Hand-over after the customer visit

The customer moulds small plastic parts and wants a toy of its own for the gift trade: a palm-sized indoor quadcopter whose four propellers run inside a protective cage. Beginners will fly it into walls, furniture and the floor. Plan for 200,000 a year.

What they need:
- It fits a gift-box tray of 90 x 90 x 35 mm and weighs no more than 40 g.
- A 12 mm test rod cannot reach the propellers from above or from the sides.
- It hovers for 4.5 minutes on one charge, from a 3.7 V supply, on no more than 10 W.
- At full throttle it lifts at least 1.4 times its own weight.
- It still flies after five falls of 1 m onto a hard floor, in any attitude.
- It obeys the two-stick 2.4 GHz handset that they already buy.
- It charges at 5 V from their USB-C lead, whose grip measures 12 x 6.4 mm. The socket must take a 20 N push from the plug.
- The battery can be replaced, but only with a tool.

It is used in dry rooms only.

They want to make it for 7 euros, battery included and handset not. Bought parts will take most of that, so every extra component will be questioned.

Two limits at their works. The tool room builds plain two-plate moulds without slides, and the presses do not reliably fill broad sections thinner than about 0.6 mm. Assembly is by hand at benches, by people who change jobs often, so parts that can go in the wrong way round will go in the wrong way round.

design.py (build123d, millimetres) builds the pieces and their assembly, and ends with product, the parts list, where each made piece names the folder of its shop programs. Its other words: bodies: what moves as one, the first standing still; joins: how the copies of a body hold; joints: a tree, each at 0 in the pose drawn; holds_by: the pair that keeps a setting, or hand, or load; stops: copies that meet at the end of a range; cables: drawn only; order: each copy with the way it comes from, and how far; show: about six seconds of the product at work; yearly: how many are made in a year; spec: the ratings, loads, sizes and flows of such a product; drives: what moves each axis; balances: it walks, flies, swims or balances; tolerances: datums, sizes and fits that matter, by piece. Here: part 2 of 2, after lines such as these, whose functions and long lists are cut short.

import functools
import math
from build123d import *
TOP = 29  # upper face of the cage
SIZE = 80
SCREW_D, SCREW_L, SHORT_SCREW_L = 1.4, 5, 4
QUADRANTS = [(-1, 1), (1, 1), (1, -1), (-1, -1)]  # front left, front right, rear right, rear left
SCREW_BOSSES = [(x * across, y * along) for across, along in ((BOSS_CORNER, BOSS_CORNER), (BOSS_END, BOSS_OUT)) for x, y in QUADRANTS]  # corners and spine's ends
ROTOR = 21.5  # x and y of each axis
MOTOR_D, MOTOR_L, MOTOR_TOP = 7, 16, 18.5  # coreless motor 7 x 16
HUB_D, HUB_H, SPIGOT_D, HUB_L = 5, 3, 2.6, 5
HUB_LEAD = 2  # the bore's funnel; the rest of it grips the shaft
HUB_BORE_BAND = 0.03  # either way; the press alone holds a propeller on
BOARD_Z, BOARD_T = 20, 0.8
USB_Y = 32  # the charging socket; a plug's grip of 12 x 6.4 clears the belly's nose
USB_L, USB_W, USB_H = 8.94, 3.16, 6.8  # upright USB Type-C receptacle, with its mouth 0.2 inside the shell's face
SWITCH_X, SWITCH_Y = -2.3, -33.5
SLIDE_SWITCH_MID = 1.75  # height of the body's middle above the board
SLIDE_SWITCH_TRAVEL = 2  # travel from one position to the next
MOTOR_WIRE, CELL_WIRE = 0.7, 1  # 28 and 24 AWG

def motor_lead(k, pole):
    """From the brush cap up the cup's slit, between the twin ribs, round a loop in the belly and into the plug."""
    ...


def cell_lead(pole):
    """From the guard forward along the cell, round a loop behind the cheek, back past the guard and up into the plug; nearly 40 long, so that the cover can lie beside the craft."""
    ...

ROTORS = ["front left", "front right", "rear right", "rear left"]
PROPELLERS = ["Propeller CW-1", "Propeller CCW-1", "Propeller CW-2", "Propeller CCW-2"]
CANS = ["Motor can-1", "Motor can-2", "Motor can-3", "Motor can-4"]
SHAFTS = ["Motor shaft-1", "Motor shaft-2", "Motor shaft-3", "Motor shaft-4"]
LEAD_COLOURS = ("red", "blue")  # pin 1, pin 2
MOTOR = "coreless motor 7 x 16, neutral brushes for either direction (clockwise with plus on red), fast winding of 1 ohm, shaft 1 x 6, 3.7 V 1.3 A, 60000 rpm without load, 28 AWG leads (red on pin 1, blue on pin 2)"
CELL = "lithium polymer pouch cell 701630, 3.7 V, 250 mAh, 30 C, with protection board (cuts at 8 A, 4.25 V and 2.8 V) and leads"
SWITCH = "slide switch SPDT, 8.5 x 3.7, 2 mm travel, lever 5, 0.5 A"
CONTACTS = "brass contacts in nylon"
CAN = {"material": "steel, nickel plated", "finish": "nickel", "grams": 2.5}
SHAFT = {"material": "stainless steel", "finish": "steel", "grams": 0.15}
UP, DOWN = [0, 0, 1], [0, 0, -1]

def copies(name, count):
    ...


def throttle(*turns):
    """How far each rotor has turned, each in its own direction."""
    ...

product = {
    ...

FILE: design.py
    "pieces": {
        "Lower shell": {"folder": "lower_shell", "material": "PP", "finish": "white plastic"},
        "Upper shell": {"folder": "upper_shell", "material": "PP", "finish": "white plastic"},
        "Belly cover": {"folder": "belly_cover", "material": "PP", "finish": "white plastic"},
        "Propeller CW": {"folder": "propeller_cw", "material": "PA6", "finish": "#ff5a1e plastic"},
        "Propeller CCW": {"folder": "propeller_ccw", "material": "PA6", "finish": "#ff5a1e plastic"},
        "Flight board": {"folder": "flight_board", "material": "FR4", "finish": "black plastic"},
        "Cell pad": {"folder": "cell_pad", "material": "foam", "finish": "black foam"},
        "Board strip": {"folder": "board_strip", "material": "foam", "finish": "black foam"},
        "Motor can": {"bought": MOTOR, **CAN},
        "Motor shaft": {"bought": MOTOR, **SHAFT},
        "Motor socket": {"bought": "pin header 1.25 mm, 2 poles, shrouded, 2 A with two poles (PicoBlade 53047-0210)", "material": CONTACTS, "finish": "ivory plastic", "grams": 0.05},
        "Motor plug": {"bought": "crimp plug 1.25 mm, 2 poles, keyed, 2 A with two poles on 28 AWG (PicoBlade 51021-0200)", "material": CONTACTS, "finish": "ivory plastic", "grams": 0.04},
        "Charging socket": {"bought": "USB-C socket for boards, upright, 16 contacts, 6.8 high, 5 V 3 A, 10000 matings", "material": "stainless steel shell, brass contacts in nylon", "finish": "nickel", "grams": 0.5},
        "Cell socket": {"bought": "battery connector BT2.0, board socket, 2 poles at 2.0 mm, 9 A", "material": CONTACTS, "finish": "ivory plastic", "grams": 0.12},
        "Cell plug": {"bought": "battery connector BT2.0, keyed cable plug, 2 poles at 2.0 mm, 9 A", "material": CONTACTS, "finish": "ivory plastic", "grams": 0.1},
        "Switch body": {"bought": SWITCH, "material": "zinc steel", "finish": "zinc steel", "grams": 0.24},
        "Switch lever": {"bought": SWITCH, "material": "pom", "finish": "black plastic", "grams": 0.04},
        "Aerial": {"bought": "wire aerial 2.4 GHz, quarter wave", "material": "copper wire in pvc", "finish": "#9fd8d8 plastic", "grams": 0.02},
        "Cell": {"bought": CELL, "material": "foil pouch, lithium polymer", "finish": "silver foil", "grams": 5.8},
        "Cell guard": {"bought": CELL, "material": "circuit board under polyimide tape", "finish": "yellow tape", "grams": 0.4},
        "Shell screw": {"bought": f"TAPPING {SCREW_D}x{SCREW_L}"},
        "Belly screw": {"bought": f"TAPPING {SCREW_D}x{SCREW_L}"},
        "Board screw": {"bought": f"TAPPING {SCREW_D}x{SHORT_SCREW_L}"},
    },
    "tolerances": {name: {"features": [{"at": [0, 0, (HUB_LEAD - HUB_L) / 2], "size": [-HUB_BORE_BAND, HUB_BORE_BAND]}]} for name in ("Propeller CW", "Propeller CCW")},
    "bodies": {
        "frame": ["Lower shell-1"],
        **{f"{name} rotor": [SHAFTS[k], PROPELLERS[k]] for k, name in enumerate(ROTORS)},
        "switch lever": ["Switch lever-1"],
    },
    "joins": [
        *[[can, "Lower shell-1", join] for can in CANS for join in ("press", "snap")],
        *[[propeller, shaft, "press"] for propeller, shaft in zip(PROPELLERS, SHAFTS)],
        *[[part, "Flight board-1", "solder"] for part in (*copies("Motor socket", 4), "Charging socket-1", "Cell socket-1", "Switch body-1", "Aerial-1")],
        *[[f"Motor plug-{k}", f"Motor socket-{k}", "press"] for k in (1, 2, 3, 4)],  # the plugs hold by their contacts' springs and pull out by hand
        ["Cell plug-1", "Cell socket-1", "press"],
        *[[pad, "Cell-1", "glue"] for pad in copies("Cell pad", 2)],  # self-adhesive
        ["Board strip-1", "Flight board-1", "glue"],  # self-adhesive too; it stays when the cell is changed
        ["Cell guard-1", "Cell-1", "glue"],  # taped on by the cell's maker
    ],
    "joints": [
        *[{"name": name, "type": "hinge", "on": "frame", "moves": f"{name} rotor", "at": [x * ROTOR, y * ROTOR, MOTOR_TOP], "axis": UP} for name, (x, y) in zip(ROTORS, QUADRANTS)],
        {"name": "power", "type": "slide", "on": "frame", "moves": "switch lever", "at": [SWITCH_X, SWITCH_Y, BOARD_Z - SLIDE_SWITCH_MID], "axis": [0, 1, 0], "range": [0, SLIDE_SWITCH_TRAVEL], "holds_by": ["Switch lever-1", "Switch body-1"]},
    ],
    "stops": [{"joint": "power", "at": at, "between": ["Switch lever-1", "Switch body-1"]} for at in (0, SLIDE_SWITCH_TRAVEL)],
    # Direct drive, 0.58 mN m an ampere, of which friction takes 0.08 A. Estimated for these blades, with a tenth of the thrust lost in the cage:
    #   hover 29,500 rpm, 0.42 mN m, 0.8 A, 10 g a rotor; full throttle at 3.7 V 38,000 rpm, 0.72 mN m, 1.3 A, 16.5 g, which lifts 1.6 times the weight;
    #   on a fresh cell 42,000 rpm, 0.86 mN m, 1.57 A. The peak is what the current limit of 1.6 A gives.
    "drives": [{"joint": name, "by": [CANS[k], SHAFTS[k]], "rated": 0.00055, "peak": 0.00088, "speed": 42000 * 6, "brake": False} for k, name in enumerate(ROTORS)],
    "balances": True,
    # Rails:
    #   VBAT  the cell, 3.7 V (3.0 to 4.2): red and black leads to J5, then the board's inner planes. 2.4 A in the hover and 6.5 A at most, of the cell's 7.5 A; its guard cuts at 8 A.
    #   VSW   VBAT through SW1 when it is on, 50 mA: regulator U4, the nose lamp and the divider that watches the cell.
    #   +3V0  U4, 3.0 V, 300 mA at most: controller U1, gyro and accelerometer U2 (I2C), radio U3 (SPI) with the wire aerial.
    #   VUSB  USB-C socket J6, 5 V: charger U5 gives 0.25 A (1 C) up to 4.2 V, which reaches the cell only when SW1 is off.
    #         Thermistor R15 beside the pouch holds the charge off outside 5 to 45 C, a timer ends it after 6 h, and the red tail lamp is lit while it runs, through Q5, which conducts only with VUSB.
    # Motors, each between VBAT and a low-side switch with a flywheel diode and a shunt; all four are alike, and the wiring of the board's sockets sets the hand:
    #   front left Q1, R17, J1 and rear right Q3, R19, J3 clockwise, plus on pin 1; front right Q2, R18, J2 and rear left Q4, R20, J4 anticlockwise, plus on pin 2.
    #   A winding at rest takes 4 A from a fresh cell. U1 reads each shunt in every pulse, and shortens the pulses to hold the mean at 1.6 A, under the plugs' 2 A;
    #   the four switches pulse in turn. A rotor that still stands after 0.2 s, and has warmed 1 K, stops all four.
    # Stop: SW1 off takes the gates' supply away, and their pull-downs hold all four motors off. There are no brakes and no encoders.
    "cables": [
        *[{"d": MOTOR_WIRE, "finish": f"{colour} plastic", "through": motor_lead(k, pole)} for k in range(4) for pole, colour in enumerate(LEAD_COLOURS)],
        *[{"d": CELL_WIRE, "finish": f"{colour} plastic", "through": cell_lead(pole)} for pole, colour in enumerate(("red", "black"))],
    ],
    "order": [
        {"put": ["Lower shell-1"]},
        *[{"put": [can, shaft], "from": DOWN, "travel": 28} for can, shaft in zip(CANS, SHAFTS)],  # up to the hooks; leads and plug trail behind
        {"group": "board", "steps": [
            {"put": ["Flight board-1"]},
            {"put": [*copies("Motor socket", 4), "Charging socket-1", "Cell socket-1"], "from": DOWN, "travel": 10},
            {"put": ["Switch body-1", "Switch lever-1"], "from": DOWN, "travel": 10},
            {"put": ["Aerial-1"], "from": UP, "travel": 10},
            {"put": ["Board strip-1"], "from": DOWN, "travel": 10},
        ]},
        {"put": ["@board"], "from": UP, "travel": 20},
        {"put": copies("Board screw", 2), "from": UP, "travel": 15},
        {"put": PROPELLERS, "from": UP, "travel": 12},  # from a jig on the shell's pegs, whose nests take each only over its own cup
        {"put": ["Upper shell-1"], "from": UP, "travel": 15},
        {"put": copies("Shell screw", len(SCREW_BOSSES)), "from": DOWN, "travel": 28},
        {"put": copies("Motor plug", 4), "from": DOWN, "travel": 8},  # with the craft on its back; each pair of leads is then laid into its slit and duct, past the keeper
        {"group": "belly", "steps": [
            {"put": ["Cell-1", "Cell guard-1"]},
            *[{"put": [pad], "from": [way, 0, 0], "travel": 8} for pad, way in zip(copies("Cell pad", 2), (1, -1))],
            {"put": ["Belly cover-1"], "from": DOWN, "travel": 14},
        ]},
        {"put": ["Cell plug-1"], "from": DOWN, "travel": 10},  # on the cell's leads, with the cover beside the craft
        {"put": ["@belly"], "from": DOWN, "travel": 18},
        {"put": copies("Belly screw", 2), "from": DOWN, "travel": 12},
    ],
    "show": [
        {"move": {"power": SLIDE_SWITCH_TRAVEL}, "seconds": 0.5},
        {"light": True, "seconds": 0.4},
        {"move": throttle(1, 1, 1, 1), "seconds": 1, "steady": True},  # run up
        {"move": throttle(5, 5, 5, 5), "seconds": 1.5, "steady": True},  # lift
        {"move": throttle(7, 7, 9, 9), "seconds": 1, "steady": True},  # pitch forward
        {"move": throttle(11, 9, 11, 13), "seconds": 1, "steady": True},  # roll right
        {"move": throttle(15, 11, 15, 15), "seconds": 1, "steady": True},  # yaw left
    ],
    "spec": {"size": [SIZE, SIZE, TOP], "grams": 32, "volts": 3.7, "watts": 10, "run_hours": 0.075, "loads": [
        {"on": "Charging socket-1", "newtons": 20, "way": UP, "at": [0, USB_Y, BOARD_Z - USB_H]},  # the stiffest plug that USB Type-C allows
        {"on": CANS[0], "newtons": 10, "way": UP, "at": [-ROTOR, ROTOR, MOTOR_TOP]},  # a fall of 1 m onto the lattice
    ]},
}
